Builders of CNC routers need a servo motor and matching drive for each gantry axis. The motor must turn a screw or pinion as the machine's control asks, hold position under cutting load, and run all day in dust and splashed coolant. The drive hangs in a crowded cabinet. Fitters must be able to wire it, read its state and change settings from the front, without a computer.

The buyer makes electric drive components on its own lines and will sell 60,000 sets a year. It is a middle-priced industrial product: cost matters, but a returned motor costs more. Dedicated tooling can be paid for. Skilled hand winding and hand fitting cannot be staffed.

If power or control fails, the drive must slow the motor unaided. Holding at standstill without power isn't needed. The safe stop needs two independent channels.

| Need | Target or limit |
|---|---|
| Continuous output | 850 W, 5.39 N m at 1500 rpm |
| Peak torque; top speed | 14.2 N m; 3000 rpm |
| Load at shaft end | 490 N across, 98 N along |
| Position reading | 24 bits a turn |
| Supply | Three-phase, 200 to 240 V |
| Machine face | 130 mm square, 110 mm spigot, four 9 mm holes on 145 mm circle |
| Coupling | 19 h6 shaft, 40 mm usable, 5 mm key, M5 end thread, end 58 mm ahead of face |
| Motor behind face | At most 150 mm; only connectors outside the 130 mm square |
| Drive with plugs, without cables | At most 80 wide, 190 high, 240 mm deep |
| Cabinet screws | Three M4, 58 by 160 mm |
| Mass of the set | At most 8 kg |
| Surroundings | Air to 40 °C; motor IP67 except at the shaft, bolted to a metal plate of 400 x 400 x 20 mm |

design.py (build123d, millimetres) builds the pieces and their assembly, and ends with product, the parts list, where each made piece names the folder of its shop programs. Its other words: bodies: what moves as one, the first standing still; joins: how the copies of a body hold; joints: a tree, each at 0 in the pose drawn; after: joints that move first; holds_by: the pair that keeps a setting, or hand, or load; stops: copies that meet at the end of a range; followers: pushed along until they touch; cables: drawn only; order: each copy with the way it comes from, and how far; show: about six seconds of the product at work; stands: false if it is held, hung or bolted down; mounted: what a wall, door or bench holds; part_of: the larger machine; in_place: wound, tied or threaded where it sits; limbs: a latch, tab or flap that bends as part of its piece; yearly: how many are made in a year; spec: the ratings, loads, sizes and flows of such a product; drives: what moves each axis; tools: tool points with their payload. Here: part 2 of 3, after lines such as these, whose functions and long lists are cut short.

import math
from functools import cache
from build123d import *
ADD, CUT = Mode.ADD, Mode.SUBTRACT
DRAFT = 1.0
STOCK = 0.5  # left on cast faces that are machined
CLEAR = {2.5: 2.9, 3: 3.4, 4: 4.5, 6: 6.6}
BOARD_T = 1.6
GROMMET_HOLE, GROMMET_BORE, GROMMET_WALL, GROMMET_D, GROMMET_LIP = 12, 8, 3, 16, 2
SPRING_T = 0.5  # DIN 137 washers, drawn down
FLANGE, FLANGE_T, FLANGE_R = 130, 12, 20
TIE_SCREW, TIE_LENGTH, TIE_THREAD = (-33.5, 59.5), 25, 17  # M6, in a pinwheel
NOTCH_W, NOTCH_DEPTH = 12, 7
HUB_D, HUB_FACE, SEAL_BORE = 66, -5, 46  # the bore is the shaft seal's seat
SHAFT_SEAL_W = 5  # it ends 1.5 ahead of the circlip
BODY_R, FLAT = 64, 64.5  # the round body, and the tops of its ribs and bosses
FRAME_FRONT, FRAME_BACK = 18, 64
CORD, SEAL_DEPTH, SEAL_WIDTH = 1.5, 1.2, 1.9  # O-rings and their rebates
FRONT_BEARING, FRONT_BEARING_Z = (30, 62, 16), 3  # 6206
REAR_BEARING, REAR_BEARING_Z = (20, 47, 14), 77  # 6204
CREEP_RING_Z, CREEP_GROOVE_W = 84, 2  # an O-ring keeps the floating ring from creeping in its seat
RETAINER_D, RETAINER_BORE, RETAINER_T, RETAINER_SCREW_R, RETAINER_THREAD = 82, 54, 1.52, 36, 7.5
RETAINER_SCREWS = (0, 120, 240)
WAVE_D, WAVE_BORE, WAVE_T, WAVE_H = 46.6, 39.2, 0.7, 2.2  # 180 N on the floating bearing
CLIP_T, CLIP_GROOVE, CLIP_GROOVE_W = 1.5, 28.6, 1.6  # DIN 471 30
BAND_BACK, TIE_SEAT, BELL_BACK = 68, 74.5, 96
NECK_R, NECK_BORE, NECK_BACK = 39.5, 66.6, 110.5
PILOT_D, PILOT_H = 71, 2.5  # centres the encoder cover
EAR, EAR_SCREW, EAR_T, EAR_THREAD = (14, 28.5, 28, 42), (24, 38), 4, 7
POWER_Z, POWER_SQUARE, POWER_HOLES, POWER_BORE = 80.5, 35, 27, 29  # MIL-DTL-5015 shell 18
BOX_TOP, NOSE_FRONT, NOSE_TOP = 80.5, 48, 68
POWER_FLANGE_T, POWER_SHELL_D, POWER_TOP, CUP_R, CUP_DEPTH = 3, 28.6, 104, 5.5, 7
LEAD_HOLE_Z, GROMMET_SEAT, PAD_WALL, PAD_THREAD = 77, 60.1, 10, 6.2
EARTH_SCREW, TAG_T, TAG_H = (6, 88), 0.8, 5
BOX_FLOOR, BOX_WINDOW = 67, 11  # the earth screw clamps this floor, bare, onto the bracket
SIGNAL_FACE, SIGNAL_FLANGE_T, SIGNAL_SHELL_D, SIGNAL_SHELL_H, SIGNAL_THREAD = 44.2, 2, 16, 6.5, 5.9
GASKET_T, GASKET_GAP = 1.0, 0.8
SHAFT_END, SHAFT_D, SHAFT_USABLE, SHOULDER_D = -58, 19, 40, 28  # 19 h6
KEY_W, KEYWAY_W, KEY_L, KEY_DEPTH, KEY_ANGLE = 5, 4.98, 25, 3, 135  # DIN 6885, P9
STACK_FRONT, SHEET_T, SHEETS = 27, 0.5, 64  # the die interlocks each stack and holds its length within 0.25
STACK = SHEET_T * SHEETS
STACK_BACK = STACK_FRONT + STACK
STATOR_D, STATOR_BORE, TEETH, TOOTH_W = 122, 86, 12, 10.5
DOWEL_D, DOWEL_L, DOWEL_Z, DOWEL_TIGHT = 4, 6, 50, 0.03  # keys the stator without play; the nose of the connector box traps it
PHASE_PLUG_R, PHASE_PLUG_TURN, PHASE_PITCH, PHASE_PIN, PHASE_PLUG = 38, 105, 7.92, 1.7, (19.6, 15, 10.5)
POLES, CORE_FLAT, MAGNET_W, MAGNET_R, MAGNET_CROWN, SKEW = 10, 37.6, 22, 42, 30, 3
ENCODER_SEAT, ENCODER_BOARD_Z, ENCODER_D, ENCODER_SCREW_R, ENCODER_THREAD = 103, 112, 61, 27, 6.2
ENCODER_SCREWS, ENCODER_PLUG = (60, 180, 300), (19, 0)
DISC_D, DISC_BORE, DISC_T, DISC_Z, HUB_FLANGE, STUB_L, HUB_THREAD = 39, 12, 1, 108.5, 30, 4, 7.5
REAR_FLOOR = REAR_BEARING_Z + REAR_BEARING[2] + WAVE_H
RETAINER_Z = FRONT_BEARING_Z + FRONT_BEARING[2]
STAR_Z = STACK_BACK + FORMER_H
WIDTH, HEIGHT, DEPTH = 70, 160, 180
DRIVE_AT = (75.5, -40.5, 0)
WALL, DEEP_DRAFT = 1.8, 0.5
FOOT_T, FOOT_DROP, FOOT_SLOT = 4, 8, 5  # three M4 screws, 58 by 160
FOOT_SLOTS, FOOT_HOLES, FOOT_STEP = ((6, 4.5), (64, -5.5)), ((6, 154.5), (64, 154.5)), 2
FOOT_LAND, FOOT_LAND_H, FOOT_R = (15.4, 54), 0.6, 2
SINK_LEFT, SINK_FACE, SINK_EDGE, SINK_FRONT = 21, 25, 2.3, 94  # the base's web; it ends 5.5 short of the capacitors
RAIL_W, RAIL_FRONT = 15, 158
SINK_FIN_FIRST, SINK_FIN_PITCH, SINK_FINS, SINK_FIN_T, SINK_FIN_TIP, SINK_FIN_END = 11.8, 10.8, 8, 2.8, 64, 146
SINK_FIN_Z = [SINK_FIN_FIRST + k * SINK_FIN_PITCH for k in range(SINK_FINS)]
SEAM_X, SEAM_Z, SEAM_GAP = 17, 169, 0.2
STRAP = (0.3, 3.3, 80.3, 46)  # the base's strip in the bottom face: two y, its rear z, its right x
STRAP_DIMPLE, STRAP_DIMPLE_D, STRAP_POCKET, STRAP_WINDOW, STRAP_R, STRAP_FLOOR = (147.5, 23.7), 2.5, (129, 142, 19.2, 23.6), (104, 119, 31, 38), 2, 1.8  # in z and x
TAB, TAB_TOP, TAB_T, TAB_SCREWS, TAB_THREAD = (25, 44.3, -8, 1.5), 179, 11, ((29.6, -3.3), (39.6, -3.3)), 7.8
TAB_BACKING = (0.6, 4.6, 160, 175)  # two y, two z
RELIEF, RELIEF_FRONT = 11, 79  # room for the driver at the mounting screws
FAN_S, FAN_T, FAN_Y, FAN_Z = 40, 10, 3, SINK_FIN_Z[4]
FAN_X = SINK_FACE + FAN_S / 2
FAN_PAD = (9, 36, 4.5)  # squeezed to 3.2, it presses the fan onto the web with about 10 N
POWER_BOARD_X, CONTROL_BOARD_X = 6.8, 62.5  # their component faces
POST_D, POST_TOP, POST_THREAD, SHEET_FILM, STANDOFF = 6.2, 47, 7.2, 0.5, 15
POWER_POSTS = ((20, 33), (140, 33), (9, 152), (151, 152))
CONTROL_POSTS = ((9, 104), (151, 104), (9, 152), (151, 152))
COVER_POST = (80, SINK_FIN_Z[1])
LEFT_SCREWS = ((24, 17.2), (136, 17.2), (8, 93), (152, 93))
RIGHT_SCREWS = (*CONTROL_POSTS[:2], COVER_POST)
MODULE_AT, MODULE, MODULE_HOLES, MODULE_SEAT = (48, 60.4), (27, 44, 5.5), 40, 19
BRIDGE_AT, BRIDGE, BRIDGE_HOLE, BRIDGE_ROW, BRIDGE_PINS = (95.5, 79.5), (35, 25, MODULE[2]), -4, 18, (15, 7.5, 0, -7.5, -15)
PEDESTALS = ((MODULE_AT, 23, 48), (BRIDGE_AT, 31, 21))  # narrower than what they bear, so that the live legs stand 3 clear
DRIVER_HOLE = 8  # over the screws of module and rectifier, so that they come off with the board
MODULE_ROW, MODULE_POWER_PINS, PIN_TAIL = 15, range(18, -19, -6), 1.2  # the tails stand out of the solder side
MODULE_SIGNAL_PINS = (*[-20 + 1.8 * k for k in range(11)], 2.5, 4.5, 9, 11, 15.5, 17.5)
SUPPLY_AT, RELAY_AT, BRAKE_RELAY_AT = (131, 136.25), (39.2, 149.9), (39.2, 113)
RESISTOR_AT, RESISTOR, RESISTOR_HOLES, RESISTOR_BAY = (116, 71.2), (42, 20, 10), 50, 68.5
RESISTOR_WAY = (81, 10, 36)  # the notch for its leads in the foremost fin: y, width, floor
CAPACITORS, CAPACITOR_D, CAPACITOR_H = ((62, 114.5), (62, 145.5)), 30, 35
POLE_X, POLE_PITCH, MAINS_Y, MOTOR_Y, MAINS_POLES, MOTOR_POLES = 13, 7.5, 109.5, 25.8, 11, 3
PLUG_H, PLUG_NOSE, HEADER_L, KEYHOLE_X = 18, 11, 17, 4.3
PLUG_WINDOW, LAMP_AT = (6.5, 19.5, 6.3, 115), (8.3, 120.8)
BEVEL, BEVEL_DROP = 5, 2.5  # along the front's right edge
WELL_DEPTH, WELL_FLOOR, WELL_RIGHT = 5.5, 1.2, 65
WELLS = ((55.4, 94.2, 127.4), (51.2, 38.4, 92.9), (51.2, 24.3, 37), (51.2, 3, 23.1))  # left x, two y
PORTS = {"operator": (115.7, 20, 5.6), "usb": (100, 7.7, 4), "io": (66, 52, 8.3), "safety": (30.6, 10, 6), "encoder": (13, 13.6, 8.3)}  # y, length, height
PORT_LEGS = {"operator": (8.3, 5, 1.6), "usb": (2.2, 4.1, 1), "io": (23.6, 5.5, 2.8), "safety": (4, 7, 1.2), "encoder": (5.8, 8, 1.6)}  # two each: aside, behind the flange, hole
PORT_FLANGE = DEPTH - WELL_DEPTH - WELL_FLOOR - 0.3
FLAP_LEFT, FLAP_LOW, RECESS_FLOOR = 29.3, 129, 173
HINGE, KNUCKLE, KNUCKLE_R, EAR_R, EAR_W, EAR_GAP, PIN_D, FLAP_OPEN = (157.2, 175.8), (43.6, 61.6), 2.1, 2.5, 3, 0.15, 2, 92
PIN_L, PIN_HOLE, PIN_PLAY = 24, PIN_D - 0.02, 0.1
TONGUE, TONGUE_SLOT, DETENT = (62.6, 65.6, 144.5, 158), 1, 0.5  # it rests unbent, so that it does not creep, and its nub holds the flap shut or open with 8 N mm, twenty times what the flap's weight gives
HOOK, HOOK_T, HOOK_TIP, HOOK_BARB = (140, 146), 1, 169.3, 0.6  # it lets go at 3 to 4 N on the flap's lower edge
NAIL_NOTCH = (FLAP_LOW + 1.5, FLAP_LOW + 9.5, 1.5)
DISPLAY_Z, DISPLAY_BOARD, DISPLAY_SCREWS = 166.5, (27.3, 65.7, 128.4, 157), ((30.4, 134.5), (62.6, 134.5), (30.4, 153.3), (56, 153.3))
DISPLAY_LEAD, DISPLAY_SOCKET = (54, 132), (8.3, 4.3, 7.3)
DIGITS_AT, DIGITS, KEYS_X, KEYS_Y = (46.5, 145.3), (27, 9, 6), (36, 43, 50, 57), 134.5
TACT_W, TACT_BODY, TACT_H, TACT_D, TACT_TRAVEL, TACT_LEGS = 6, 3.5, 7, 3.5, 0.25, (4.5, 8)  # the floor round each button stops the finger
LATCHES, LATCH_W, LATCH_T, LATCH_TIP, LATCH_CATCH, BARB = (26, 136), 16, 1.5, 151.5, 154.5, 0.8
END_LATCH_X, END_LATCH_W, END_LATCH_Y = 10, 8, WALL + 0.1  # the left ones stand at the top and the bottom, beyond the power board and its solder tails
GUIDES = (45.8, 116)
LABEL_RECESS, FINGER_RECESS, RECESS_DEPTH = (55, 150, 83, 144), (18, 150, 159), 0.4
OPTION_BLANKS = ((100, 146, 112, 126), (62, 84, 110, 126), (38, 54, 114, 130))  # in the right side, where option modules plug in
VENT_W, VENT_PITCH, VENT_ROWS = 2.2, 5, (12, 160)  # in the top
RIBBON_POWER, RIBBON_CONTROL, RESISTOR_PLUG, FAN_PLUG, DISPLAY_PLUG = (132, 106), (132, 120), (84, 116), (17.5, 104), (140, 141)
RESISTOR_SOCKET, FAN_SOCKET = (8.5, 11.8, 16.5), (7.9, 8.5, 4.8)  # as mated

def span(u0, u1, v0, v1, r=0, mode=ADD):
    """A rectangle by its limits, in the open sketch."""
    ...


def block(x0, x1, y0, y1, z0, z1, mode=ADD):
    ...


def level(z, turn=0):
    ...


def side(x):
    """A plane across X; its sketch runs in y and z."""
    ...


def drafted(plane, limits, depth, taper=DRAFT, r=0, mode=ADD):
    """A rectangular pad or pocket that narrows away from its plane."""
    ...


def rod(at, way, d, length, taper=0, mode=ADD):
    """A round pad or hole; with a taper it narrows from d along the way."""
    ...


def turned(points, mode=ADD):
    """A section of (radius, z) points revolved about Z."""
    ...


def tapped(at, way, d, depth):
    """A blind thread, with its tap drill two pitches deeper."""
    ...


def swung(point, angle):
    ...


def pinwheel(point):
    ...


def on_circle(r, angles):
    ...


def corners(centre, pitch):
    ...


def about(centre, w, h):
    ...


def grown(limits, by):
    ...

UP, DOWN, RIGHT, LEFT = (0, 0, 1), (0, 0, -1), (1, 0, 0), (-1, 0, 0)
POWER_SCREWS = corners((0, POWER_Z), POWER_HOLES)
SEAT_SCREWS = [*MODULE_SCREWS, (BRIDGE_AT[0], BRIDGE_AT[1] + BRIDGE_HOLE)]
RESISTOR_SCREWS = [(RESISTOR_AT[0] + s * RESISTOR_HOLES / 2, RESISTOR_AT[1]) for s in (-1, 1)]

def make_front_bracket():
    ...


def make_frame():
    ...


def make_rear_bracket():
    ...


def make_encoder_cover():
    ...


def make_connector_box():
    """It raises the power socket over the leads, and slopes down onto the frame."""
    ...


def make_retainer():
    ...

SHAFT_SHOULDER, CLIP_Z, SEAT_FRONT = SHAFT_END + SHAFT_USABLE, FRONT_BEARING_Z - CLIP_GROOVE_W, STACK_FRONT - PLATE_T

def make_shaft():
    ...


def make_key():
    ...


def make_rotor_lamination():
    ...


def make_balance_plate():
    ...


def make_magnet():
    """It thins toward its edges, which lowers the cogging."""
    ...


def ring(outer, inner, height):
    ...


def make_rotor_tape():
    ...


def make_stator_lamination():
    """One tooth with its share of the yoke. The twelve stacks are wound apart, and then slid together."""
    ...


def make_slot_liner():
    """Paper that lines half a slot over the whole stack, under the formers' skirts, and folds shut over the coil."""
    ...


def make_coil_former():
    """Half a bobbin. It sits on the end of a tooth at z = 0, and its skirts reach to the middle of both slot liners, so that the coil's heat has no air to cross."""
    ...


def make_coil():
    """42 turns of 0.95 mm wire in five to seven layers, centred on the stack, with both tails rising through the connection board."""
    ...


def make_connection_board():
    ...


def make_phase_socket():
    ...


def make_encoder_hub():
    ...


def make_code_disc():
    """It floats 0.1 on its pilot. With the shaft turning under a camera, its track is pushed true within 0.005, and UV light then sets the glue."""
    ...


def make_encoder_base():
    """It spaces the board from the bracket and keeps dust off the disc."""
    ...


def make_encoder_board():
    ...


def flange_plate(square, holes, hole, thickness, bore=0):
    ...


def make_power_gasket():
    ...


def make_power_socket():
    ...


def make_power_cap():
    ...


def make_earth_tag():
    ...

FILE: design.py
# ---- Drive: base and case
@cache
def cast_drive_base():
    fan_back, top = FAN_Y + FAN_T + 0.3, HEIGHT - SINK_EDGE
    with BuildPart() as base:
        with BuildSketch(side(SINK_FACE)):  # the web, and the two rails that run forward from it
            span(SINK_EDGE, top, 1, RAIL_FRONT)
            span(RAIL_W, HEIGHT - RAIL_W, SINK_FRONT, DEPTH, 4, CUT)
        extrude(amount=SINK_FACE - SINK_LEFT, dir=LEFT, taper=2)
        for reach in -SINK_FACE, WIDTH - SINK_FACE:  # the mounting plate, both ways from the parting
            drafted(side(SINK_FACE), (-FOOT_DROP - 0.4, HEIGHT, -0.7, FOOT_T), reach, DEEP_DRAFT + 0.1)
        for x in FOOT_LAND:
            drafted(side(SINK_FACE), (-FOOT_DROP - 0.4, -SEAM_GAP, 0, FOOT_T + FOOT_LAND_H), x - SINK_FACE, DEEP_DRAFT + 0.1)
        for k, z in enumerate(SINK_FIN_Z):
            start = FAN_Y - 0.3 if abs(z - FAN_Z) > FAN_S / 2 and k >= 2 else fan_back  # three fins run on, two of them as the walls of the fan's pocket
            end = top - 0.4 if k == SINK_FINS - 1 else RESISTOR_BAY if abs(z - RESISTOR_AT[1]) < RESISTOR[1] / 2 else SINK_FIN_END
            drafted(side(SINK_FACE), (start, end, z - SINK_FIN_T / 2, z + SINK_FIN_T / 2), SINK_FIN_TIP - SINK_FACE)
        drafted(side(SINK_FIN_TIP + 1), (fan_back - 5.5, FAN_PLUG[0] + 5, FAN_Z + FAN_S / 2 - 2, SINK_FRONT), FAN_X - 3 - SINK_FIN_TIP, 2, mode=CUT)  # way for the fan's lead and its plug
        drafted(side(SINK_FIN_TIP + 1), about((RESISTOR_WAY[0], SINK_FIN_Z[-1]), RESISTOR_WAY[1] + 2, 8), RESISTOR_WAY[2] - SINK_FIN_TIP - 1, 2, mode=CUT)
        for reach in SEAM_X + SEAM_GAP - SINK_FACE, STRAP[3] - SINK_FACE:
            drafted(side(SINK_FACE), (*STRAP[:3], SEAM_Z - SEAM_GAP), reach)
        drafted(side(SINK_FACE), (*TAB[2:], TAB_TOP - TAB_T, TAB_TOP), TAB[1] - TAB[0], DEEP_DRAFT + 0.1, 0.8)  # earth tab
        drafted(side(SINK_FACE), TAB_BACKING, TAB[1] - TAB[0], DEEP_DRAFT + 0.1)
        for at, w, l in PEDESTALS:
            drafted(side(SINK_LEFT + 0.2), grown(about(at, w, l), 0.3), MODULE_SEAT - STOCK - SINK_LEFT - 0.2, 10, 2)
        for y, z in POWER_POSTS:
            rod((SINK_LEFT + 0.5, y, z), LEFT, POST_D + 0.6, SINK_LEFT + 0.5 - POWER_BOARD_X, 1.2)
        for y, z in CONTROL_POSTS:
            rod((SINK_FACE, y, z), RIGHT, POST_D + 0.8, POST_TOP - SINK_FACE, DRAFT)
        rod((SINK_FACE, *COVER_POST), RIGHT, POST_D + 1, CONTROL_BOARD_X + BOARD_T - SINK_FACE, 0.8)
    return base.part


FOOT_CORNER = (FOOT_SLOTS[0][0] + FOOT_SLOT / 2 + FOOT_R, FOOT_R - FOOT_DROP - 0.3)  # the centre of its round


def make_drive_base():
    with BuildPart() as base:
        add(cast_drive_base())
        block(-1, WIDTH + 1, -2 * FOOT_DROP, HEIGHT + 1, -1, 0, CUT)  # mounting face
        with BuildSketch():
            for x, y in FOOT_SLOTS:
                with Locations((x, y - FOOT_DROP + FOOT_SLOT / 2)):
                    SlotOverall(2 * FOOT_DROP + FOOT_SLOT / 2, FOOT_SLOT, rotation=90)
            span(-1, FOOT_SLOTS[0][0], -2 * FOOT_DROP, FOOT_STEP)
            span(FOOT_SLOTS[0][0], FOOT_CORNER[0], -2 * FOOT_DROP, FOOT_CORNER[1])
            with Locations(FOOT_CORNER):
                Circle(FOOT_R, mode=CUT)
            with Locations(*FOOT_HOLES):
                Circle(FOOT_SLOT / 2)
        extrude(amount=FOOT_T + 0.5, mode=CUT)
        drafted(BOTTOM_FACE, STRAP_POCKET, STRAP_FLOOR, 0, STRAP_R, CUT)
        drafted(BOTTOM_FACE, STRAP_WINDOW, STRAP[1] + 0.2, 0, STRAP_R, CUT)
        rod((STRAP_DIMPLE[1], 0, STRAP_DIMPLE[0]), (0, 1, 0), STRAP_DIMPLE_D, STRAP_FLOOR, mode=CUT)
        for at, w, l in PEDESTALS:
            drafted(side(MODULE_SEAT), about(at, w + 1, l + 1), -1, 0, mode=CUT)
        for y, z in SEAT_SCREWS + RESISTOR_SCREWS:
            rod((SINK_FACE, y, z), LEFT, 3, SINK_FACE - MODULE_SEAT, mode=CUT)
        for y, z in LEFT_SCREWS:
            rod((SINK_FACE, y, z), LEFT, CLEAR[3], 5, mode=CUT)
        for y, z in POWER_POSTS:
            tapped((POWER_BOARD_X, y, z), RIGHT, 3, POST_THREAD)
        for y, z in CONTROL_POSTS:
            tapped((POST_TOP, y, z), LEFT, 3, POST_THREAD)
        tapped((CONTROL_BOARD_X + BOARD_T, *COVER_POST), LEFT, 3, POST_THREAD)
        for x, y in TAB_SCREWS:
            tapped((x, y, TAB_TOP), DOWN, 4, TAB_THREAD)
    return base.part


def shell_room(seam, outside, reliefs):
    way = math.copysign(1, outside - seam)
    with BuildPart() as room:
        drafted(side(seam), (WALL, HEIGHT - WALL, 0, DEPTH), outside - seam - way * WALL, DEEP_DRAFT)
        for y0, y1 in reliefs:
            drafted(side(outside), grown((y0, y1, -RELIEF, RELIEF_FRONT), WALL), -way * (RELIEF + WALL), mode=CUT)
    return room.part


def shell_half(seam, outside, reliefs):
    """A side of the case: a tray from the seam to its outer face, open at the back and the front, with notched rear corners."""
    reach, back, front = outside - seam, FOOT_T + SEAM_GAP, SEAM_Z - SEAM_GAP / 2
    way = math.copysign(1, reach)
    with BuildPart() as shell:
        drafted(side(seam), (0, HEIGHT, back, front), reach, DEEP_DRAFT)
        fillet(shell.edges().filter_by(Axis.Z).group_by(Axis.X)[-1 if way > 0 else 0], 1)
        for y0, y1 in reliefs:
            drafted(side(outside), (y0, y1, -RELIEF, RELIEF_FRONT), -way * RELIEF, mode=CUT)
        add(shell_room(seam, outside, reliefs), mode=CUT)
    return shell.part


LOW_CORNER, HIGH_CORNER = (-RELIEF, RELIEF), (HEIGHT - RELIEF, HEIGHT + RELIEF)
LEFT_SHELL, RIGHT_SHELL = (SEAM_X, 0, (LOW_CORNER, HIGH_CORNER)), (SEAM_X + SEAM_GAP, WIDTH, (HIGH_CORNER,))
TOP_FACE, BOTTOM_FACE = Plane.ZX.offset(HEIGHT), Plane.ZX  # sketches run in z and x


CATCH_Z = (LATCH_TIP - 0.5, LATCH_CATCH + 0.1)  # the room for a barb of the front panel


def vent_rows(first, last=DEPTH):
    return [z for z in range(*VENT_ROWS, VENT_PITCH) if first < z < last]


def catch_groove():
    """It takes the lower barb, and runs out at the seam"""
    with BuildPart() as groove:
        drafted(side(SEAM_X), (END_LATCH_Y - BARB - 0.2, 2 * WALL, CATCH_Z[0] - 0.2, CATCH_Z[1] + 0.06), END_LATCH_X - END_LATCH_W / 2 - SEAM_X, DEEP_DRAFT)
    return groove.part


def make_left_cover():
    with BuildPart() as cover:
        add(shell_half(*LEFT_SHELL))
        for limits in LABEL_RECESS, *[(y - FINGER_RECESS[0] / 2, y + FINGER_RECESS[0] / 2, *FINGER_RECESS[1:]) for y in LATCHES]:
            drafted(side(0), limits, RECESS_DEPTH, 10, 1.5, CUT)
        add(catch_groove(), mode=CUT)
        for y, z in LEFT_SCREWS:  # bosses for screws from the fin side
            rod((WALL - 0.1, y, z), RIGHT, 6.2, SINK_LEFT - WALL + 0.1, DEEP_DRAFT)
            rod((SINK_LEFT, y, z), LEFT, 2.45, SINK_LEFT - WALL, DEEP_DRAFT, CUT)
        with BuildSketch(TOP_FACE):
            for z in vent_rows(RELIEF_FRONT + 5, LATCH_TIP - 3):
                span(z - VENT_W / 2, z + VENT_W / 2, 5, SEAM_X - 3)
            span(*CATCH_Z, END_LATCH_X - END_LATCH_W / 2, END_LATCH_X + END_LATCH_W / 2)  # the upper barb is pressed free here
        extrude(amount=-WALL - 0.5, mode=CUT)
        for limits in (101, 126, 7.2, 9.2), (136, 142, 13.5, 16):  # air slit, and the window beside the seam
            drafted(BOTTOM_FACE, limits, WALL + 0.5, 0, mode=CUT)
    return cover.part


def strap_notch():
    with BuildPart() as notch:
        drafted(side(SEAM_X), (-5, 5, STRAP[2] - 0.5, DEPTH), STRAP[3] + SEAM_GAP - SEAM_X, DEEP_DRAFT)
    return notch.part


def make_right_cover():
    inside, seat = WIDTH - WALL, CONTROL_BOARD_X + BOARD_T
    with BuildPart() as cover:
        add(shell_half(*RIGHT_SHELL))
        add(strap_notch(), mode=CUT)  # the base's strip shows here
        for y, z in RIGHT_SCREWS:  # sunk screw seats
            rod((inside + 0.1, y, z), LEFT, 9.4, inside + 0.1 - seat, 3)
            rod((WIDTH, y, z), LEFT, 6.8, WIDTH - seat - WALL, 3, CUT)
            rod((seat, y, z), RIGHT, CLEAR[3], WALL, mode=CUT)
        for y in LATCHES:  # windows for the front panel's catches
            drafted(side(WIDTH), (y - LATCH_W / 2, y + LATCH_W / 2, *CATCH_Z), -WALL - 0.5, 2, mode=CUT)
        for limits in OPTION_BLANKS:
            drafted(side(WIDTH), limits, -RECESS_DEPTH, 10, 1, CUT)
        with BuildSketch(TOP_FACE):
            for z in vent_rows(0):
                for x0, x1 in (27, 41), (43, 57):
                    span(z - VENT_W / 2, z + VENT_W / 2, x0, x1)
        extrude(amount=-WALL - 0.8, mode=CUT)
        with BuildSketch(BOTTOM_FACE):  # fan grille: three rings of slots between four spokes
            with Locations((FAN_Z, FAN_X)):
                for r in 19, 14, 9:
                    Circle(r)
                    Circle(r - 3.2, mode=CUT)
                Rectangle(FAN_S + 1, 2, rotation=45, mode=CUT)
                Rectangle(FAN_S + 1, 2, rotation=-45, mode=CUT)
            span(56, 65, 65.6, 67.6)  # slot beside the grille
        extrude(amount=WALL + 0.7, mode=CUT)
        for z in vent_rows(SINK_FRONT)[:-1]:
            drafted(BOTTOM_FACE, (z - VENT_W / 2, z + VENT_W / 2, STRAP[3] + 4, CONTROL_BOARD_X - 1), WALL + 0.7, 0, mode=CUT)
    return cover.part


def front_bevel(drop=0):
    """The plane of the bevel along the front's right edge, facing into the drive."""
    return Plane((WIDTH - BEVEL, 0, DEPTH - drop), z_dir=(-BEVEL_DROP, 0, -BEVEL))


def latch(at, turn, width, root):
    """A snap arm of the front panel, which hangs from the skirt; before it is turned, its barb points along X."""
    with BuildPart() as arm:
        drafted(level(root), (-LATCH_T - 0.4, 0.6, -width / 2 - 0.2, width / 2 + 0.2), SEAM_Z - root, DEEP_DRAFT)
        drafted(level(SEAM_Z), (-LATCH_T - 0.1, 0, -width / 2, width / 2), LATCH_TIP - SEAM_Z, DEEP_DRAFT)
        with BuildSketch(Plane.XZ):
            Polygon((-0.5, LATCH_CATCH), (-0.5, LATCH_TIP), (BARB, LATCH_CATCH - 0.5), (BARB, LATCH_CATCH), align=None)
        extrude(amount=width / 2 - 0.3, both=True)
    return Pos(*at) * Rot(0, 0, turn) * arm.part


def vee(turn, depth):
    """A right-angled tooth that points at the hinge's axis from below, or from where it is turned to."""
    root = EAR_R - DETENT
    return [(HINGE[0] + u, HINGE[1] + v) for u, v in (swung(p, turn) for p in ((0, -root), (-depth, -root - depth), (depth, -root - depth)))]


def panel_room():
    with BuildPart() as room:
        drafted(level(SEAM_Z), (WALL, WIDTH - WALL, WALL, HEIGHT - WALL), DEPTH - SEAM_Z - WALL, DEEP_DRAFT)
        split(bisect_by=front_bevel(WALL + 0.2))
        for x, y0, y1 in WELLS:
            drafted(level(DEPTH), (x - 1.5, WELL_RIGHT + WALL, y0 - 1.5 - 2 * (y0 < 5), y1 + 1.5), -WELL_DEPTH - WELL_FLOOR, 2, mode=CUT)
        drafted(level(DEPTH), (FLAP_LEFT - WALL, WIDTH, FLAP_LOW - WALL, HEIGHT), RECESS_FLOOR - WALL - DEPTH, 2, mode=CUT)
        drafted(level(SEAM_Z), (TAB[0] - 0.8, TAB[1] + 0.6, -2, TAB[3] + 0.7), DEPTH - SEAM_Z, DEEP_DRAFT)  # notch round the earth tab
    return room.part


def make_front_panel():
    with BuildPart() as panel:
        drafted(level(SEAM_Z), (0, WIDTH, 0, HEIGHT), DEPTH - SEAM_Z, DEEP_DRAFT, 1)
        fillet(panel.edges().group_by(Axis.Z)[-1], 0.6)
        split(bisect_by=front_bevel())
        add(panel_room(), mode=CUT)
        for x, y0, y1 in WELLS:
            drafted(level(DEPTH), (x, WELL_RIGHT, y0, y1), -WELL_DEPTH, 2, 0.5, CUT)
        for y, length, high in PORTS.values():
            block(CONTROL_BOARD_X - high - 0.3, CONTROL_BOARD_X + 0.3, y - length / 2 - 0.3, y + length / 2 + 0.3, SEAM_Z, DEPTH, CUT)
        drafted(level(DEPTH), PLUG_WINDOW, -WALL - 0.2, 2, 0.5, CUT)
        rod((*LAMP_AT, DEPTH), DOWN, 3.8, WALL + 0.1, 20, CUT)
        drafted(level(DEPTH), (FLAP_LEFT, WIDTH + 2, FLAP_LOW, HEIGHT + 2), RECESS_FLOOR - DEPTH, mode=CUT)  # recess under the flap
        drafted(level(DEPTH), (FLAP_LEFT, FLAP_LEFT + HOOK_T + 1.4, HOOK[0] - 2, HOOK[1] + 1), RECESS_FLOOR - WALL - 0.2 - DEPTH, mode=CUT)  # the flap's hook catches under its edge
        with BuildSketch(level(RECESS_FLOOR)):
            span(TONGUE[0] - TONGUE_SLOT, TONGUE[1] + TONGUE_SLOT, TONGUE[2], TONGUE[3] + TONGUE_SLOT)
            span(*TONGUE, mode=CUT)
        extrude(amount=-WALL - 0.2, mode=CUT)
        with BuildSketch(side(TONGUE[0])):
            Polygon(*vee(0, HINGE[1] - EAR_R + DETENT - RECESS_FLOOR), align=None)
        extrude(amount=TONGUE[1] - TONGUE[0])
        drafted(level(RECESS_FLOOR), (FLAP_LEFT + 0.1, WIDTH - BEVEL - 2, FLAP_LOW - 0.5, FLAP_LOW + 1.3), DEPTH - WALL - RECESS_FLOOR, 2)  # ledge on which it shuts
        drafted(level(RECESS_FLOOR), grown(about(DIGITS_AT, *DIGITS[:2]), 0.4), -WALL - 0.2, 2, mode=CUT)
        for x in KEYS_X:
            rod((x, KEYS_Y, RECESS_FLOOR), DOWN, TACT_D + 1, WALL + 0.2, 2, CUT)
        for x, y in DISPLAY_SCREWS:
            rod((x, y, RECESS_FLOOR - WALL + 0.1), DOWN, 4.8, RECESS_FLOOR - WALL + 0.1 - DISPLAY_Z, DRAFT)
            rod((x, y, DISPLAY_Z), UP, 1.85, 5.5, DEEP_DRAFT, CUT)
        with BuildSketch(side(KNUCKLE[0])):
            with Locations(HINGE):
                Circle(KNUCKLE_R)
            span(HINGE[0] - KNUCKLE_R, HINGE[0] + KNUCKLE_R, RECESS_FLOOR - 0.1, HINGE[1])
        extrude(amount=KNUCKLE[1] - KNUCKLE[0])
        rod((KNUCKLE[0], *HINGE), RIGHT, PIN_HOLE, KNUCKLE[1] - KNUCKLE[0], mode=CUT)
        add([latch((WIDTH - WALL, y), 0, LATCH_W, RECESS_FLOOR - 0.5 if y > FLAP_LOW else DEPTH - BEVEL_DROP) for y in LATCHES])
        add([latch((END_LATCH_X, y), turn, END_LATCH_W, DEPTH - 1) for y, turn in ((END_LATCH_Y, -90), (HEIGHT - END_LATCH_Y, 90))])
        for x, way in (WALL, -1), (WIDTH - WALL, 1):
            for y in GUIDES:  # ribs that reach into the covers and centre the panel
                root = DEPTH - (1 if way < 0 else BEVEL_DROP)
                drafted(level(root), (x + way * 0.6, x - way * 2.8, y - 0.7, y + 0.7), SEAM_Z - root, DEEP_DRAFT)
                drafted(level(SEAM_Z), (x, x - way * 2.7, y - 0.6, y + 0.6), -3, DEEP_DRAFT)
    return panel.part


def flap_room():
    with BuildPart() as room:
        drafted(level(RECESS_FLOOR), (0, WIDTH - WALL, 0, 2 * HEIGHT), DEPTH - WALL - RECESS_FLOOR, DEEP_DRAFT)
        split(bisect_by=front_bevel(WALL + 0.2))
        drafted(level(RECESS_FLOOR), (WIDTH - BEVEL - 1, WIDTH + 1, HINGE[0] - EAR_R - 1.3, HEIGHT + 1), DEPTH - BEVEL_DROP - 0.4 - RECESS_FLOOR, 2)  # the skirt stops short of the hinge
    return room.part


FLAP_EDGE, BARB_Z = FLAP_LEFT + 0.3, RECESS_FLOOR - WALL - 0.5


def flap_hook():
    """It runs on from the flap's left edge. Both flanks of its barb slope, so that it goes on and off."""
    with BuildPart() as hook:
        with BuildSketch(Plane.XZ.offset(-sum(HOOK) / 2)):
            Polygon((FLAP_EDGE + 0.08, DEPTH - 1), (FLAP_EDGE, BARB_Z + HOOK_BARB), (FLAP_EDGE - HOOK_BARB, BARB_Z), (FLAP_EDGE + 0.2, HOOK_TIP), (FLAP_EDGE + HOOK_T, HOOK_TIP), (FLAP_EDGE + HOOK_T + 0.1, DEPTH - 1), align=None)
        extrude(amount=HOOK[1] - HOOK[0], both=True)
        drafted(level(DEPTH), (0, WIDTH, *HOOK), HOOK_TIP - DEPTH, DEEP_DRAFT, mode=Mode.INTERSECT)
    return hook.part


def make_flap():
    edge = RECESS_FLOOR + 0.3
    with BuildPart() as flap:
        drafted(level(edge), (FLAP_EDGE, WIDTH, FLAP_LOW + 0.3, HEIGHT), DEPTH - edge, DEEP_DRAFT, 0.8)
        split(bisect_by=front_bevel())
        add(flap_room(), mode=CUT)
        block(WIDTH - 2 * WALL, WIDTH, *NAIL_NOTCH[:2], edge, edge + NAIL_NOTCH[2], CUT)
        add(flap_hook())
        for x, notches in (KNUCKLE[0] - EAR_GAP - EAR_W, ()), (KNUCKLE[1] + EAR_GAP, (0, 90)):
            with BuildSketch(side(x)):
                with Locations(HINGE):
                    Circle(EAR_R)
                span(HINGE[0] - EAR_R, HINGE[0] + EAR_R, HINGE[1], DEPTH - 1)
                with Locations(HINGE):
                    Circle(PIN_D / 2 + PIN_PLAY, mode=CUT)
                for turn in notches:
                    Polygon(*vee(turn, 2 * DETENT), align=None, mode=CUT)
            extrude(amount=EAR_W)
    return flap.part


# ---- Drive: boards. Each lies in its own XY with its underside at z = 0
BARRIER, BARRIER_NOTCH = 117, (2.4, 8)  # between mains and low voltage; the notch lengthens the creepage under the converter
POWER_OUTLINE = [(15, 28), *[(BARRIER + s * BARRIER_NOTCH[0] / 2, 28 + k * BARRIER_NOTCH[1]) for s, k in ((-1, 0), (-1, 1), (1, 1), (1, 0))],
                 (145, 28), (145, 99), (155, 99), (155, 176), (5, 176), (5, 99), (15, 99)]  # the drive's y and z
CONTROL_OUTLINE = [(4, 97), (156, 97), (156, 162), (127, 162), (127, PORT_FLANGE), (4, PORT_FLANGE)]
PIN_ROW, CAPACITOR_PINS, RESISTOR_PINS, SUPPLY_PINS = DEPTH - HEADER_L + 3, 10, 8, ((1.5, 19.25), (-9.25, 19.25), (-9.25, -19.25), (-1.25, -19.25))
FILM, FILM_R, RIBBON_WAY = (4, 156, 98, 158), 2, (RIBBON_POWER[0], RIBBON_CONTROL[1] - 2)
RIBBON_WINDOW = about(RIBBON_WAY, 24, 10)


def flat_piece(outline, holes, hole, thickness, flip=1):
    with BuildPart() as piece:
        with BuildSketch() as flat:
            Polygon(*[(flip * u, v) for u, v in outline[::flip]], align=None)
            fillet(flat.vertices(), 1)
            with Locations(*[(flip * u, v) for u, v in holes]):
                Circle(hole / 2, mode=CUT)
        extrude(amount=thickness)
    return piece.part


def round_about(limits):
    return [(limits[0], limits[2]), (limits[1], limits[2]), (limits[1], limits[3]), (limits[0], limits[3])]


def make_power_board():
    leads = {
        0.9: [(MODULE_AT[0] + MODULE_ROW, MODULE_AT[1] + v) for v in MODULE_SIGNAL_PINS],
        1.5: [(SUPPLY_AT[0] + u, SUPPLY_AT[1] + v) for u, v in SUPPLY_PINS],
        1.6: [*[(y - k * POLE_PITCH, PIN_ROW) for y, poles in ((MAINS_Y, MAINS_POLES), (MOTOR_Y, MOTOR_POLES)) for k in range(poles)],
              *[(BRIDGE_AT[0] + u, BRIDGE_AT[1] + BRIDGE_ROW) for u in BRIDGE_PINS],
              *[(RESISTOR_PLUG[0], RESISTOR_PLUG[1] + s * RESISTOR_PINS / 2) for s in (-1, 1)]],
        1.8: [(MODULE_AT[0] - MODULE_ROW, MODULE_AT[1] + v) for v in MODULE_POWER_PINS],
        2: [(u, v + s * CAPACITOR_PINS / 2) for u, v in CAPACITORS for s in (-1, 1)]}
    with BuildPart() as board:
        add(flat_piece(POWER_OUTLINE, POWER_POSTS, 3.2, BOARD_T))
        for d, places in leads.items():
            with Locations(*places):
                Hole(d / 2)
        with Locations(*SEAT_SCREWS):
            Hole(DRIVER_HOLE / 2)
    return board.part


def make_control_board():
    with BuildPart() as board:
        add(flat_piece(CONTROL_OUTLINE, CONTROL_POSTS, 3.2, BOARD_T, flip=-1))  # its parts face the power board
        for name, (aside, back, d) in PORT_LEGS.items():
            with Locations(*[(s * aside - PORTS[name][0], PORT_FLANGE - back) for s in (-1, 1)]):
                Hole(d / 2)
    return board.part


def make_display_board():
    return flat_piece(round_about(DISPLAY_BOARD), DISPLAY_SCREWS, 2.4, BOARD_T)


def make_insulating_sheet():
    with BuildPart() as sheet:
        with BuildSketch():
            span(*FILM, FILM_R)
            with Locations(*CONTROL_POSTS):
                Circle(CLEAR[3] / 2, mode=CUT)
            span(*RIBBON_WINDOW, FILM_R, CUT)
        extrude(amount=SHEET_FILM)
    return sheet.part


# ---- Drive: bought parts on the boards and the base, each standing on z = 0
def brick(w, l, h, r=0.5):
    with BuildPart() as part:
        drafted(Plane.XY, about((0, 0), w, l), h, 0, r)
    return part.part


def bent_leg(start, row, wide):
    """A flat leg that leaves its body along X and turns up through the power board."""
    with BuildPart() as leg:
        with BuildSketch(Plane.XZ):
            span(start, row + 0.25, 2.5, 3)
            span(row - 0.25, row + 0.25, 2.5, MODULE_SEAT - POWER_BOARD_X + BOARD_T + PIN_TAIL)
        extrude(amount=wide / 2, both=True)
    return leg.part


def make_power_module():
    """Its metal back lies on z = 0 and its pins point up."""
    w, l, t = MODULE
    with BuildPart() as module:
        add(brick(w, l, t, 1))
        for s in -1, 1:
            rod((0, s * MODULE_HOLES / 2, 0), UP, 3.2, t, mode=CUT)
        for turn, row, wide in (0, MODULE_POWER_PINS, 1.4), (180, MODULE_SIGNAL_PINS, 0.6):
            leg = Rot(0, 0, turn) * bent_leg(w / 2 - 1, MODULE_ROW, wide)
            with Locations(*[(0, y) for y in row]):
                add(leg)
    return module.part


def make_rectifier():
    """Its insulated back lies on z = 0."""
    leg = Rot(0, 0, 90) * bent_leg(BRIDGE[1] / 2 - 1, BRIDGE_ROW, 1.2)
    with BuildPart() as bridge:
        add(brick(*BRIDGE, 1))
        rod((0, BRIDGE_HOLE, 0), UP, 3.2, BRIDGE[2], mode=CUT)
        with Locations(*[(x, 0) for x in BRIDGE_PINS]):
            add(leg)
    return bridge.part


def make_capacitor():
    r = CAPACITOR_D / 2
    with BuildPart() as can:
        turned([(0, 0), (r - 1, 0), (r, 1), (r, 3), (r - 0.7, 4), (r, 5), (r, CAPACITOR_H - 1), (r - 1, CAPACITOR_H), (r - 3, CAPACITOR_H), (r - 3, CAPACITOR_H - 0.4), (0, CAPACITOR_H - 0.4)])
    return can.part


def make_braking_resistor():
    with BuildPart() as resistor:
        add(brick(*RESISTOR, 1))
        add(brick(RESISTOR_HOLES + 8, RESISTOR[1] - 8, 1.5, 2))
        for s in -1, 1:
            rod((s * RESISTOR_HOLES / 2, 0, 0), UP, CLEAR[3], 1.5, mode=CUT)
    return resistor.part


def plug_socket(w, l, h):
    """A shrouded, keyed header with its mating plug in place."""
    with BuildPart() as socket:
        add(brick(w, l, h - 2))
        add(brick(w - 1.6, l - 1.6, h))
        block(0, w / 2 + 0.6, -1.5, 1.5, h - 4, h - 1)
    return socket.part


def side_socket(w, l, h, proud):
    """A keyed side-entry header with its plug in place. Its pins lie on the X axis, and the leads leave at y = -l."""
    with BuildPart() as socket:
        block(-w / 2, w / 2, proud - l, 1.4, 0, h - 0.6)
        block(0.8 - w / 2, w / 2 - 0.8, -l, proud - l, 0.4, h - 1)
        block(-w / 6, w / 6, 0.5 - l, proud + 2 - l, h - 1, h)
    return socket.part


def make_ribbon_socket():
    return plug_socket(26, 6.4, 9)


def make_resistor_socket():
    return plug_socket(*RESISTOR_SOCKET)

def make_control_supply():
    return brick(25.4, 45.7, 21.5, 1)


def make_relay():
    return brick(10.3, 20.3, 15.8)


def make_brake_relay():
    return brick(12.7, 29, 15.7)


def make_fan_pad():
    return brick(*FAN_PAD)


def make_fan_socket():
    return side_socket(*FAN_SOCKET, 2.3)


def make_display_socket():
    return plug_socket(*DISPLAY_SOCKET)


def make_encoder_lead_socket():
    return plug_socket(4.5, 10, 5)


def make_digits():
    w, l, h = DIGITS
    with BuildPart() as digits:
        add(brick(w, l, h))
        with BuildSketch(level(h)):
            with GridLocations(w / 5, 1, 5, 1):
                with Locations((0, -2.6), (0, 0), (0, 2.6)):
                    Rectangle(2, 0.5)
                with GridLocations(2.9, 2.6, 2, 2):
                    Rectangle(0.5, 2)
        extrude(amount=-0.2, mode=CUT)
    return digits.part


def make_panel_key():
    half, span_x = TACT_W / 2, TACT_LEGS[1] / 2 + 0.5
    leg = [(half - 0.3, 1), (half + 0.4, 1), (half + 0.4, 0), (span_x, 0), (span_x, 0.3), (half + 0.7, 0.3), (half + 0.7, 1.3), (half - 0.3, 1.3)]
    with BuildPart() as key:
        add(brick(TACT_W, TACT_W, TACT_BODY - 0.4, 0))
        add(brick(TACT_W - 0.3, TACT_W - 0.3, TACT_BODY, 0))  # steel cover
        for x, y in corners((0, 0), 0.76 * TACT_W):
            rod((x, y, TACT_BODY), UP, 0.14 * TACT_W, 0.2)
        rod((0, 0, TACT_BODY), DOWN, TACT_D + 0.2, 1.3, mode=CUT)
        for y in -TACT_LEGS[0] / 2, TACT_LEGS[0] / 2:
            with BuildSketch(Plane.XZ.offset(y)):
                Polygon(*leg, align=None)
                mirror(about=Plane.YZ)
            extrude(amount=0.35, both=True)
    return key.part


def make_key_button():
    with BuildPart() as button:
        rod((0, 0, TACT_BODY - 0.8), UP, TACT_D, TACT_H - TACT_BODY + 0.8)
        chamfer(button.edges().group_by(Axis.Z)[-1], 0.15)
    return button.part


def make_charge_lamp():
    with BuildPart() as lamp:  # it looks along +Y
        block(-2.3, 2.3, -8, -3, 0, 4.5)
        rod((0, -3, LAMP_AT[0] - POWER_BOARD_X), (0, 1, 0), 2.8, 3)
    return lamp.part


# ---- Drive: power connectors, with the first pole at the origin, in the plane of the front
def pole_row(poles, margin):
    return -(poles - 1) * POLE_PITCH - margin, margin


def power_header(poles):
    half = POLE_X - POWER_BOARD_X
    with BuildPart() as header:
        block(-half, half, *pole_row(poles, POLE_PITCH / 2 + 0.3), -HEADER_L, -0.5)
        block(-4.4, 4.4, *pole_row(poles, 3), -PLUG_NOSE, 0, CUT)
    return header.part


def power_plug(poles):
    low, high = pole_row(poles, POLE_PITCH / 2)
    middle, grip = (low + high) / 2, 10 if poles > 3 else 5
    with BuildPart() as plug:
        block(-4.6, 7.6, low, high, 0.3, PLUG_H)
        chamfer(plug.edges().filter_by(Axis.Y).group_by(Axis.Z)[-1], 0.6)
        block(-4.42, 4.42, *pole_row(poles, 3), -PLUG_NOSE, 0.3)
        block(-6, -4.6, middle - grip, middle + grip, 2, 5)  # latch
        block(-7.4, -6, middle - grip, middle + grip, 0.6, 13)
        for k in range(poles):
            y = -k * POLE_PITCH
            rod((0, y, PLUG_H), DOWN, 4.3, 5, mode=CUT)  # wire entry
            rod((0, y, PLUG_H), DOWN, 1.8, 12, mode=CUT)
            block(KEYHOLE_X - 1.5, KEYHOLE_X + 1.5, y - 1.7, y + 1.7, PLUG_H - 8, PLUG_H, CUT)  # for the opener
            block(-4.6, -4.1, y - 2.4, y + 2.4, 7, PLUG_H - 2, CUT)
    return plug.part


def make_mains_header():
    return power_header(MAINS_POLES)


def make_motor_header():
    return power_header(MOTOR_POLES)


def make_mains_plug():
    return power_plug(MAINS_POLES)


def make_motor_plug():
    return power_plug(MOTOR_POLES)


def make_pole_seal():
    return brick(10, 7, 0.2, 0.8)


def make_wire_loop():
    """It bridges two poles; z = 0 is the face of the plug."""
    half, lean, high = POLE_PITCH / 2, 5, 17
    with BuildPart() as loop:
        with BuildLine() as path:
            FilletPolyline((0, -half, -5), (0, -half, 2), (lean, -half - 1, high), (lean, half + 1, high), (0, half, 2), (0, half, -5), radius=4.4)
        with BuildSketch(Plane((0, -half, -5))):
            Circle(1.7)
        sweep(path=path.wire())
        for s in -1, 1:
            rod((0, s * half, -5), DOWN, 1.8, 7)
    return loop.part


def make_spring_opener():
    with BuildPart() as opener:
        with BuildSketch(Plane.XZ) as hook:
            Polygon((-1.5, 0.2), (1.5, 0.2), (1.5, 1.4), (4.2, 1.4), (8.6, -7), (8.6, -11), (11.4, -11), (11.4, -6), (5.6, 5), (-1.5, 5), align=None)
            fillet(hook.vertices().group_by(Axis.Y)[-1], 3)
        extrude(amount=2.2, both=True)
        block(-1.52, 1.52, -1.7, 1.7, -8, 0.2)
    return opener.part


# ---- Drive: signal ports. The board's face is x = 0, and the front edge of the board is z = 0
def port_body(name, deep, proud=1.3):
    (_, length, high), (aside, back, hole) = PORTS[name], PORT_LEGS[name]
    block(-high, 0, -length / 2, length / 2, -deep, proud)
    for s in -1, 1:  # these legs take the plug's pull, and earth the metal shells
        rod((0, s * aside, -back), RIGHT, hole - 0.2, BOARD_T + 1)
    return -high / 2


def port_shell(x, w, length, high, slot):
    """A D-shaped metal shell round its insulator."""
    with BuildSketch(Plane((x, 0, 0))) as shell:
        Trapezoid(length, w, 78, rotation=90)
        fillet(shell.vertices(), w * 0.25)
    extrude(shell.sketch, amount=high)
    drafted(level(high), about((x, 0), w - 1.2, length - w * 0.55 - 0.8), -0.6, 0, w * 0.15, CUT)
    drafted(level(high), about((x, 0), slot, length - w - 0.8), -4, 0, mode=CUT)


def make_io_port():
    with BuildPart() as port:
        x = port_body("io", 12)
        port_shell(x, 6.4, 36, 6.2, 2)
        for s in -1, 1:
            rod((x, s * 23.6, 1.3), DOWN, 2.4, 5, mode=CUT)
            for u in -2.6, 2.6:
                block(x + u - 0.8, x + u + 0.8, s * 19.4, s * 21, 1.3, 4.5)  # catches for the plug's latch
    return port.part


def make_operator_port():
    with BuildPart() as port:
        x = port_body("operator", 9)
        port_shell(x, 3.4, 9, 5.8, 1.2)
        for s in -1, 1:
            rod((x, s * 7.1, 1.3), UP, 3.8, 4)
            rod((x, s * 7.1, 5.3), DOWN, 2, 4, mode=CUT)
    return port.part


def make_usb_port():
    _, length, high = PORTS["usb"]
    with BuildPart() as port:
        x = port_body("usb", 7.4, 1.8)
        drafted(level(1.8), about((x, 0), high - 0.8, length - 0.8), -6, 0, 0.5, CUT)
        block(x, x + 0.9, -2.3, 2.3, -4.7, 1.1)
    return port.part


def make_safety_port():
    _, length, high = PORTS["safety"]
    with BuildPart() as port:
        x = port_body("safety", 8, 4)
        drafted(level(4), about((x, 0), high - 1.2, length - 1.2), -7, 0, mode=CUT)
    return port.part


def make_bypass_plug():
    _, length, high = PORTS["safety"]
    with BuildPart() as plug:
        drafted(level(-3), about((-high / 2, 0), high - 1.16, length - 1.2), 7.2, 0)
        drafted(level(4.2), about((-high / 2, 0), 7.6, 11), 6.5, 0, 0.8)
        for k in range(-2, 3):
            block(-high / 2 - 2.2, -high / 2 + 2.2, 1.7 * k - 0.3, 1.7 * k + 0.3, 10.3, 10.7, CUT)
    return plug.part


def make_encoder_port():
    _, length, high = PORTS["encoder"]
    with BuildPart() as port:
        x = port_body("encoder", 11, 0)
        for inset, z, depth, mode in (0, 0, 5.5, ADD), (0.8, 5.5, -9, CUT):
            with BuildSketch(Plane((x, 0, z))) as shell:
                Rectangle(high - 2 * inset, length - 2 * inset)
                chamfer(shell.vertices().group_by(Axis.Y)[-1], 2.6 - inset / 2)
            extrude(amount=depth, mode=mode)
        block(x - 0.8, x + 0.8, -4, 2.6, -4, 4)
    return port.part


# ---- Fan, 40 x 40 x 10. Its outlet is at z = 0
FAN_BORE, FAN_HUB, FAN_BLADES, FAN_STRUT, FAN_HOLES = 37.4, 21, 7, 2, 32


def make_fan_frame():
    with BuildPart() as frame:
        add(flange_plate(FAN_S, FAN_HOLES, 3.5, FAN_T, FAN_BORE))
        rod((0, 0, 0), UP, FAN_HUB, FAN_STRUT)
        for a in 30, 150, 270:
            drafted(level(0, a), (FAN_HUB / 2 - 1, FAN_BORE / 2 + 0.5, -1.9, 1.9), FAN_STRUT, 0)
        block(-1.25, 1.25, -FAN_S, 1 - FAN_HUB / 2, 0, 1.3, CUT)  # channel for the lead
    return frame.part


def make_fan_rotor():
    low, high, tip = FAN_STRUT + 0.4, FAN_T - 0.5, FAN_BORE / 2 - 0.6
    with BuildPart() as blade:
        for r, lean in (FAN_HUB / 2 - 1.5, 48), (tip + 2, 30):
            with BuildSketch(Plane((r, 0, (low + high) / 2), (0, 1, 0), RIGHT)):
                Rectangle((high - low - 1.4) / math.sin(math.radians(lean)), 0.7, rotation=lean)
        loft()
        rod((0, 0, low), UP, 2 * tip, high - low, mode=Mode.INTERSECT)
    with BuildPart() as rotor:
        rod((0, 0, low), UP, FAN_HUB, high - low)
        with PolarLocations(0, FAN_BLADES):
            add(blade.part)
    return rotor.part


# ---- Standard parts
def shank(d, length, point):
    turned([(0, 0), (d / 2, 0), (d / 2, point - length), (d / 2 - min(point, 0.4 * d), -length), (0, -length)])


def socket_screw(d, length):
    head, key = {3: (5.5, 2.5), 6: (10, 5)}[d]
    with BuildPart() as screw:
        shank(d, length, 0.1 * d)
        turned([(0, 0), (head / 2, 0), (head / 2, 0.9 * d), (0.45 * head, d), (0, d)])
        with BuildSketch(level(d)):
            RegularPolygon(key / 2, 6, major_radius=False)
        extrude(amount=-0.55 * d, mode=CUT)
    return screw.part


def pan_screw(d, length):
    head, high, point = {2.2: (4.2, 1.83, 1.76), 2.5: (5, 2.1, 0.3), 2.9: (5.5, 2.41, 2.32), 3: (5.6, 2.4, 0.36), 4: (8, 3.1, 0.48)}[d]
    with BuildPart() as screw:
        rod((0, 0, 0), UP, head, high)
        fillet(screw.edges().group_by(Axis.Z)[-1], 0.5 * high)
        shank(d, length, point)
        for a in 0, 90:
            drafted(level(high, a), about((0, 0), 0.55 * head, 0.13 * head), -0.55 * high, 0, mode=CUT)
    return screw.part


def bearing_ring(size, outer):
    """A sealed deep-groove bearing."""
    bore, outside, width = size
    race, ball = bore + 0.32 * (outside - bore), 0.3 * (outside - bore)
    with BuildPart() as part:
        add(ring(outside, race + 0.6, width) if outer else ring(race, bore, width))
        with Locations((0, 0, width / 2)):
            Torus((bore + outside) / 4, ball / 2 + (0 if outer else 0.03), mode=ADD if outer else CUT)  # the row of balls, as a bead of the outer ring in the inner ring's groove
    return part.part


def o_ring(bore):
    with BuildPart() as seal:
        Torus((bore + CORD) / 2, CORD / 2)
    return seal.part


def make_grommet():
    """Its cone is pushed through a wall that lies below z = 0."""
    bore, hole, lip, under = GROMMET_BORE / 2, GROMMET_HOLE / 2, GROMMET_D / 2, -GROMMET_WALL - GROMMET_LIP
    with BuildPart() as grommet:
        turned([(bore, GROMMET_LIP), (lip, GROMMET_LIP), (lip, 0), (hole, 0), (hole, -GROMMET_WALL), (hole + 1.2, -GROMMET_WALL), (hole - 0.3, under), (bore, under)])
        for r, share in (lip, 0.4), (bore, 0.2):
            fillet([edge for edge in grommet.edges().filter_by(GeomType.CIRCLE) if abs(edge.radius - r) < 0.01], share * GROMMET_LIP)
    return grommet.part


def make_wave_washer():
    def wave(r):
        rise = (WAVE_H - WAVE_T) / 2
        return Edge.make_spline([(*swung((r, 0), a), rise * (1 + math.cos(math.radians(3 * a)))) for a in range(0, 360, 10)], periodic=True)

    with BuildPart() as washer:
        extrude(Face.make_surface_from_curves(wave(WAVE_BORE / 2), wave(WAVE_D / 2)), amount=WAVE_T, dir=UP)
    return washer.part


def make_circlip():
    inner, lug, gap = CLIP_GROOVE / 2, 5, 4.2
    with BuildPart() as clip:
        with BuildSketch():
            with Locations((0, 0.7)):
                Circle(inner + 2.8)
            span(-gap / 2 - 4, gap / 2 + 4, -inner - lug, 0)
            Circle(inner + lug, mode=Mode.INTERSECT)
            Circle(inner, mode=CUT)
            span(-gap / 2, gap / 2, -2 * inner, 0, mode=CUT)
            with Locations((-4.1, -16.8), (4.1, -16.8)):
                Circle(1, mode=CUT)
        extrude(amount=CLIP_T)
    return clip.part


def make_shaft_seal():
    """Its front is at z = 0. The lip points forward, to the coolant, and the back clears the bearing's journal."""
    out, lip, w = SEAL_BORE / 2 + 0.02, SHOULDER_D / 2, SHAFT_SEAL_W  # as squeezed into its seat
    with BuildPart() as seal:  # without its spring; the lip is drawn 0.03 clear of the shaft
        turned([(out - 0.4, w), (out, w - 0.4), (out, 0), (out - 1.5, 0), (out - 1.5, w - 1.4), (lip + 3.6, w - 1.4), (lip + 3, 0.6), (lip + 1, 0.6), (lip + 0.03, 1.6), (lip + 1.8, w - 1.6), (lip + 2, w)])
    return seal.part


def make_standoff():
    with BuildPart() as standoff:
        rod((0, 0, 0), UP, 6.49, STANDOFF)
        chamfer(standoff.edges().filter_by(GeomType.CIRCLE), 0.44)
        with BuildSketch():
            RegularPolygon(2.75, 6, major_radius=False, rotation=30)
        extrude(amount=STANDOFF, mode=Mode.INTERSECT)
        rod((0, 0, STANDOFF), DOWN, 3, 6, mode=CUT)
        turned([(0, 0), (1.175, 0), (1.175, -0.75), (1.5, -0.75), (1.5, -5.7), (1.2, -6), (0, -6)])  # stud, with its undercut
    return standoff.part


def dowel(d, length):
    with BuildPart() as pin:
        rod((0, 0, 0), UP, d, length)
        chamfer(pin.edges().filter_by(GeomType.CIRCLE), 0.1 * d)
    return pin.part


MOTOR = Location(Plane((0, 0, FLANGE / 2), x_dir=(-1, 0, 0), z_dir=(0, 1, 0)))
DRIVE = Pos(*DRIVE_AT)
SOCKET_X, SIGNAL_X, CONTROL_BACK = BOX_TOP + GASKET_GAP, SIGNAL_FACE + GASKET_GAP, CONTROL_BOARD_X + BOARD_T
SQUEEZE = (GASKET_T - GASKET_GAP) / 2
EARTH_TURN = math.degrees(math.atan2(POWER_Z + CUP_R - EARTH_SCREW[1], -EARTH_SCREW[0]))
FAN = DRIVE * Location(Plane((FAN_X, FAN_Y + FAN_T, FAN_Z), x_dir=LEFT, z_dir=(0, -1, 0)))


def axial(z, at=(0, 0), turn=0):
    return MOTOR * Pos(*at, z) * Rot(0, 0, turn)


def facing_right(x, at=(0, 0)):
    return Location(Plane((x, *at), x_dir=(0, 1, 0), z_dir=RIGHT))


def facing_left(x, at=(0, 0)):
    return Location(Plane((x, *at), x_dir=(0, -1, 0), z_dir=LEFT))


def pole(first, k=0, z=0, x=0):
    return DRIVE * Pos(POLE_X + x, first - k * POLE_PITCH, DEPTH + z)


def port(name):
    return DRIVE * Pos(CONTROL_BOARD_X, PORTS[name][0], PORT_FLANGE)


if __name__ == "__main__":
    over = Rot(180, 0, 0)
    stator_lamination, rotor_lamination, former, coil, magnet = make_stator_lamination(), make_rotor_lamination(), make_coil_former(), make_coil(), make_magnet()
    balance_plate, power_gasket, capacitor, standoff = make_balance_plate(), make_power_gasket(), make_capacitor(), make_standoff()
    panel_key, pole_seal, wire_loop, ribbon_socket, earth_washer = make_panel_key(), make_pole_seal(), make_wire_loop(), make_ribbon_socket(), ring(9, 4.3, 0.8)
    display_socket, frame_seal = make_display_socket(), o_ring(STATOR_D)
    tie_screw, cover_screw, m3x6, m3x8, m3x10, m3x16, m3x25 = socket_screw(6, TIE_LENGTH), socket_screw(3, 10), *[pan_screw(3, n) for n in (6, 8, 10, 16, 25)]
    spring_m3, spring_m4, key_button = ring(7, 3.2, SPRING_T), ring(9, 4.3, SPRING_T), make_key_button()
    signal_screw, m4x8, case_screw, display_screw = pan_screw(2.5, 8), pan_screw(4, 8), pan_screw(2.9, 13), pan_screw(2.2, 6.5)
    liner = make_slot_liner()
    teeth = [k * 360 / TEETH for k in range(TEETH)]
    assembly = Compound(children=[
        MOTOR * make_front_bracket(),  # Front bracket-1
        MOTOR * make_frame(),  # Frame-1
        MOTOR * make_rear_bracket(),  # Rear bracket-1
        MOTOR * make_encoder_cover(),  # Encoder cover-1
        MOTOR * make_connector_box(),  # Connector box-1
        *[axial(NOTCH_DEPTH, at) * over * tie_screw for at in pinwheel(TIE_SCREW)],  # Tie screw
        *[axial(TIE_SEAT, at) * tie_screw for at in pinwheel(TIE_SCREW)],  # Tie screw
        *[axial(NECK_BACK + EAR_T, at) * cover_screw for at in pinwheel(EAR_SCREW)],  # Cover screw
        *[axial(z - SEAL_DEPTH / 2) * frame_seal for z in (FRAME_FRONT, FRAME_BACK)],  # Frame seal
        axial(NECK_BACK + SEAL_DEPTH / 2) * o_ring(PILOT_D),  # Cover seal-1
        axial(CREEP_RING_Z) * o_ring(REAR_BEARING[1]),  # Creep ring-1
        axial(FRONT_BEARING_Z) * bearing_ring(FRONT_BEARING, True),  # Front bearing outer ring-1
        axial(FRONT_BEARING_Z) * bearing_ring(FRONT_BEARING, False),  # Front bearing inner ring-1
        axial(REAR_BEARING_Z) * bearing_ring(REAR_BEARING, True),  # Rear bearing outer ring-1
        axial(REAR_BEARING_Z) * bearing_ring(REAR_BEARING, False),  # Rear bearing inner ring-1
        axial(RETAINER_Z) * make_retainer(),  # Bearing retainer-1
        *[axial(RETAINER_Z + RETAINER_T, at) * m3x8 for at in on_circle(RETAINER_SCREW_R, RETAINER_SCREWS)],  # Retainer screw
        axial(REAR_FLOOR - WAVE_H) * make_wave_washer(),  # Wave washer-1
        axial(FRONT_BEARING_Z - CLIP_T) * make_circlip(),  # Circlip-1
        axial(HUB_FACE) * make_shaft_seal(),  # Shaft seal-1
        axial(0, turn=KEY_ANGLE) * make_shaft(),  # Shaft-1
        axial(SHAFT_END + KEY_L / 2, turn=KEY_ANGLE) * Pos(SHAFT_D / 2 - KEY_DEPTH, 0) * Rot(0, 90, 0) * make_key(),  # Key-1
        *[axial(z) * balance_plate for z in (SEAT_FRONT, STACK_BACK)],  # Balance plate
        *[axial(STACK_FRONT + k * SHEET_T, turn=SKEW * (2 * k // SHEETS)) * rotor_lamination for k in range(SHEETS)],  # Rotor lamination
        *[axial(STACK_FRONT + row * STACK / 2, turn=k * 360 / POLES + row * SKEW) * magnet for row in (0, 1) for k in range(POLES)],  # Magnet
        axial(STACK_FRONT) * make_rotor_tape(),  # Rotor tape-1
        *[axial(STACK_FRONT + k * SHEET_T, turn=a) * stator_lamination for a in teeth for k in range(SHEETS)],  # Stator lamination
        *[axial(STACK_FRONT + STACK / 2, turn=a) * Rot(flip, 0, 0) * liner for a in teeth for flip in (0, 180)],  # Slot liner
        MOTOR * facing_left(FLAT + GASKET_GAP - 0.3, (0, DOWEL_Z)) * dowel(DOWEL_D, DOWEL_L),  # Stator dowel-1
        *[axial(STACK_FRONT, turn=a) * over * former for a in teeth],  # Coil former
        *[axial(STACK_BACK, turn=a) * former for a in teeth],  # Coil former
        *[axial(STACK_FRONT + STACK / 2, turn=a) * coil for a in teeth],  # Coil
        axial(STAR_Z) * make_connection_board(),  # Connection board-1
        axial(STAR_Z + BOARD_T, turn=PHASE_PLUG_TURN) * Pos(PHASE_PLUG_R, 0) * make_phase_socket(),  # Phase socket-1
        MOTOR * make_encoder_hub(),  # Encoder hub-1
        axial(DISC_Z) * make_code_disc(),  # Code disc-1
        axial(DISC_Z + DISC_T) * m3x8,  # Hub screw-1
        axial(ENCODER_SEAT) * make_encoder_base(),  # Encoder base-1
        axial(ENCODER_BOARD_Z) * make_encoder_board(),  # Encoder board-1
        axial(ENCODER_BOARD_Z + BOARD_T, ENCODER_PLUG) * make_encoder_lead_socket(),  # Encoder lead socket-1
        *[axial(ENCODER_BOARD_Z + BOARD_T, at) * m3x16 for at in on_circle(ENCODER_SCREW_R, ENCODER_SCREWS)],  # Encoder screw
        *[MOTOR * facing_right(x - SQUEEZE, (0, POWER_Z)) * power_gasket for x in (FLAT, BOX_TOP)],  # Power gasket
        MOTOR * facing_right(SOCKET_X, (0, POWER_Z)) * make_power_socket(),  # Power socket-1
        MOTOR * facing_right(SOCKET_X + POWER_FLANGE_T, (0, POWER_Z)) * make_power_cap(),  # Power cap-1
        *[MOTOR * facing_right(SOCKET_X + POWER_FLANGE_T, at) * m3x25 for at in POWER_SCREWS],  # Power socket screw
        MOTOR * facing_right(GROMMET_SEAT, (0, LEAD_HOLE_Z)) * make_grommet(),  # Grommet-1
        MOTOR * facing_right(BOX_FLOOR, EARTH_SCREW) * Rot(0, 0, EARTH_TURN) * make_earth_tag(),  # Earth tag-1
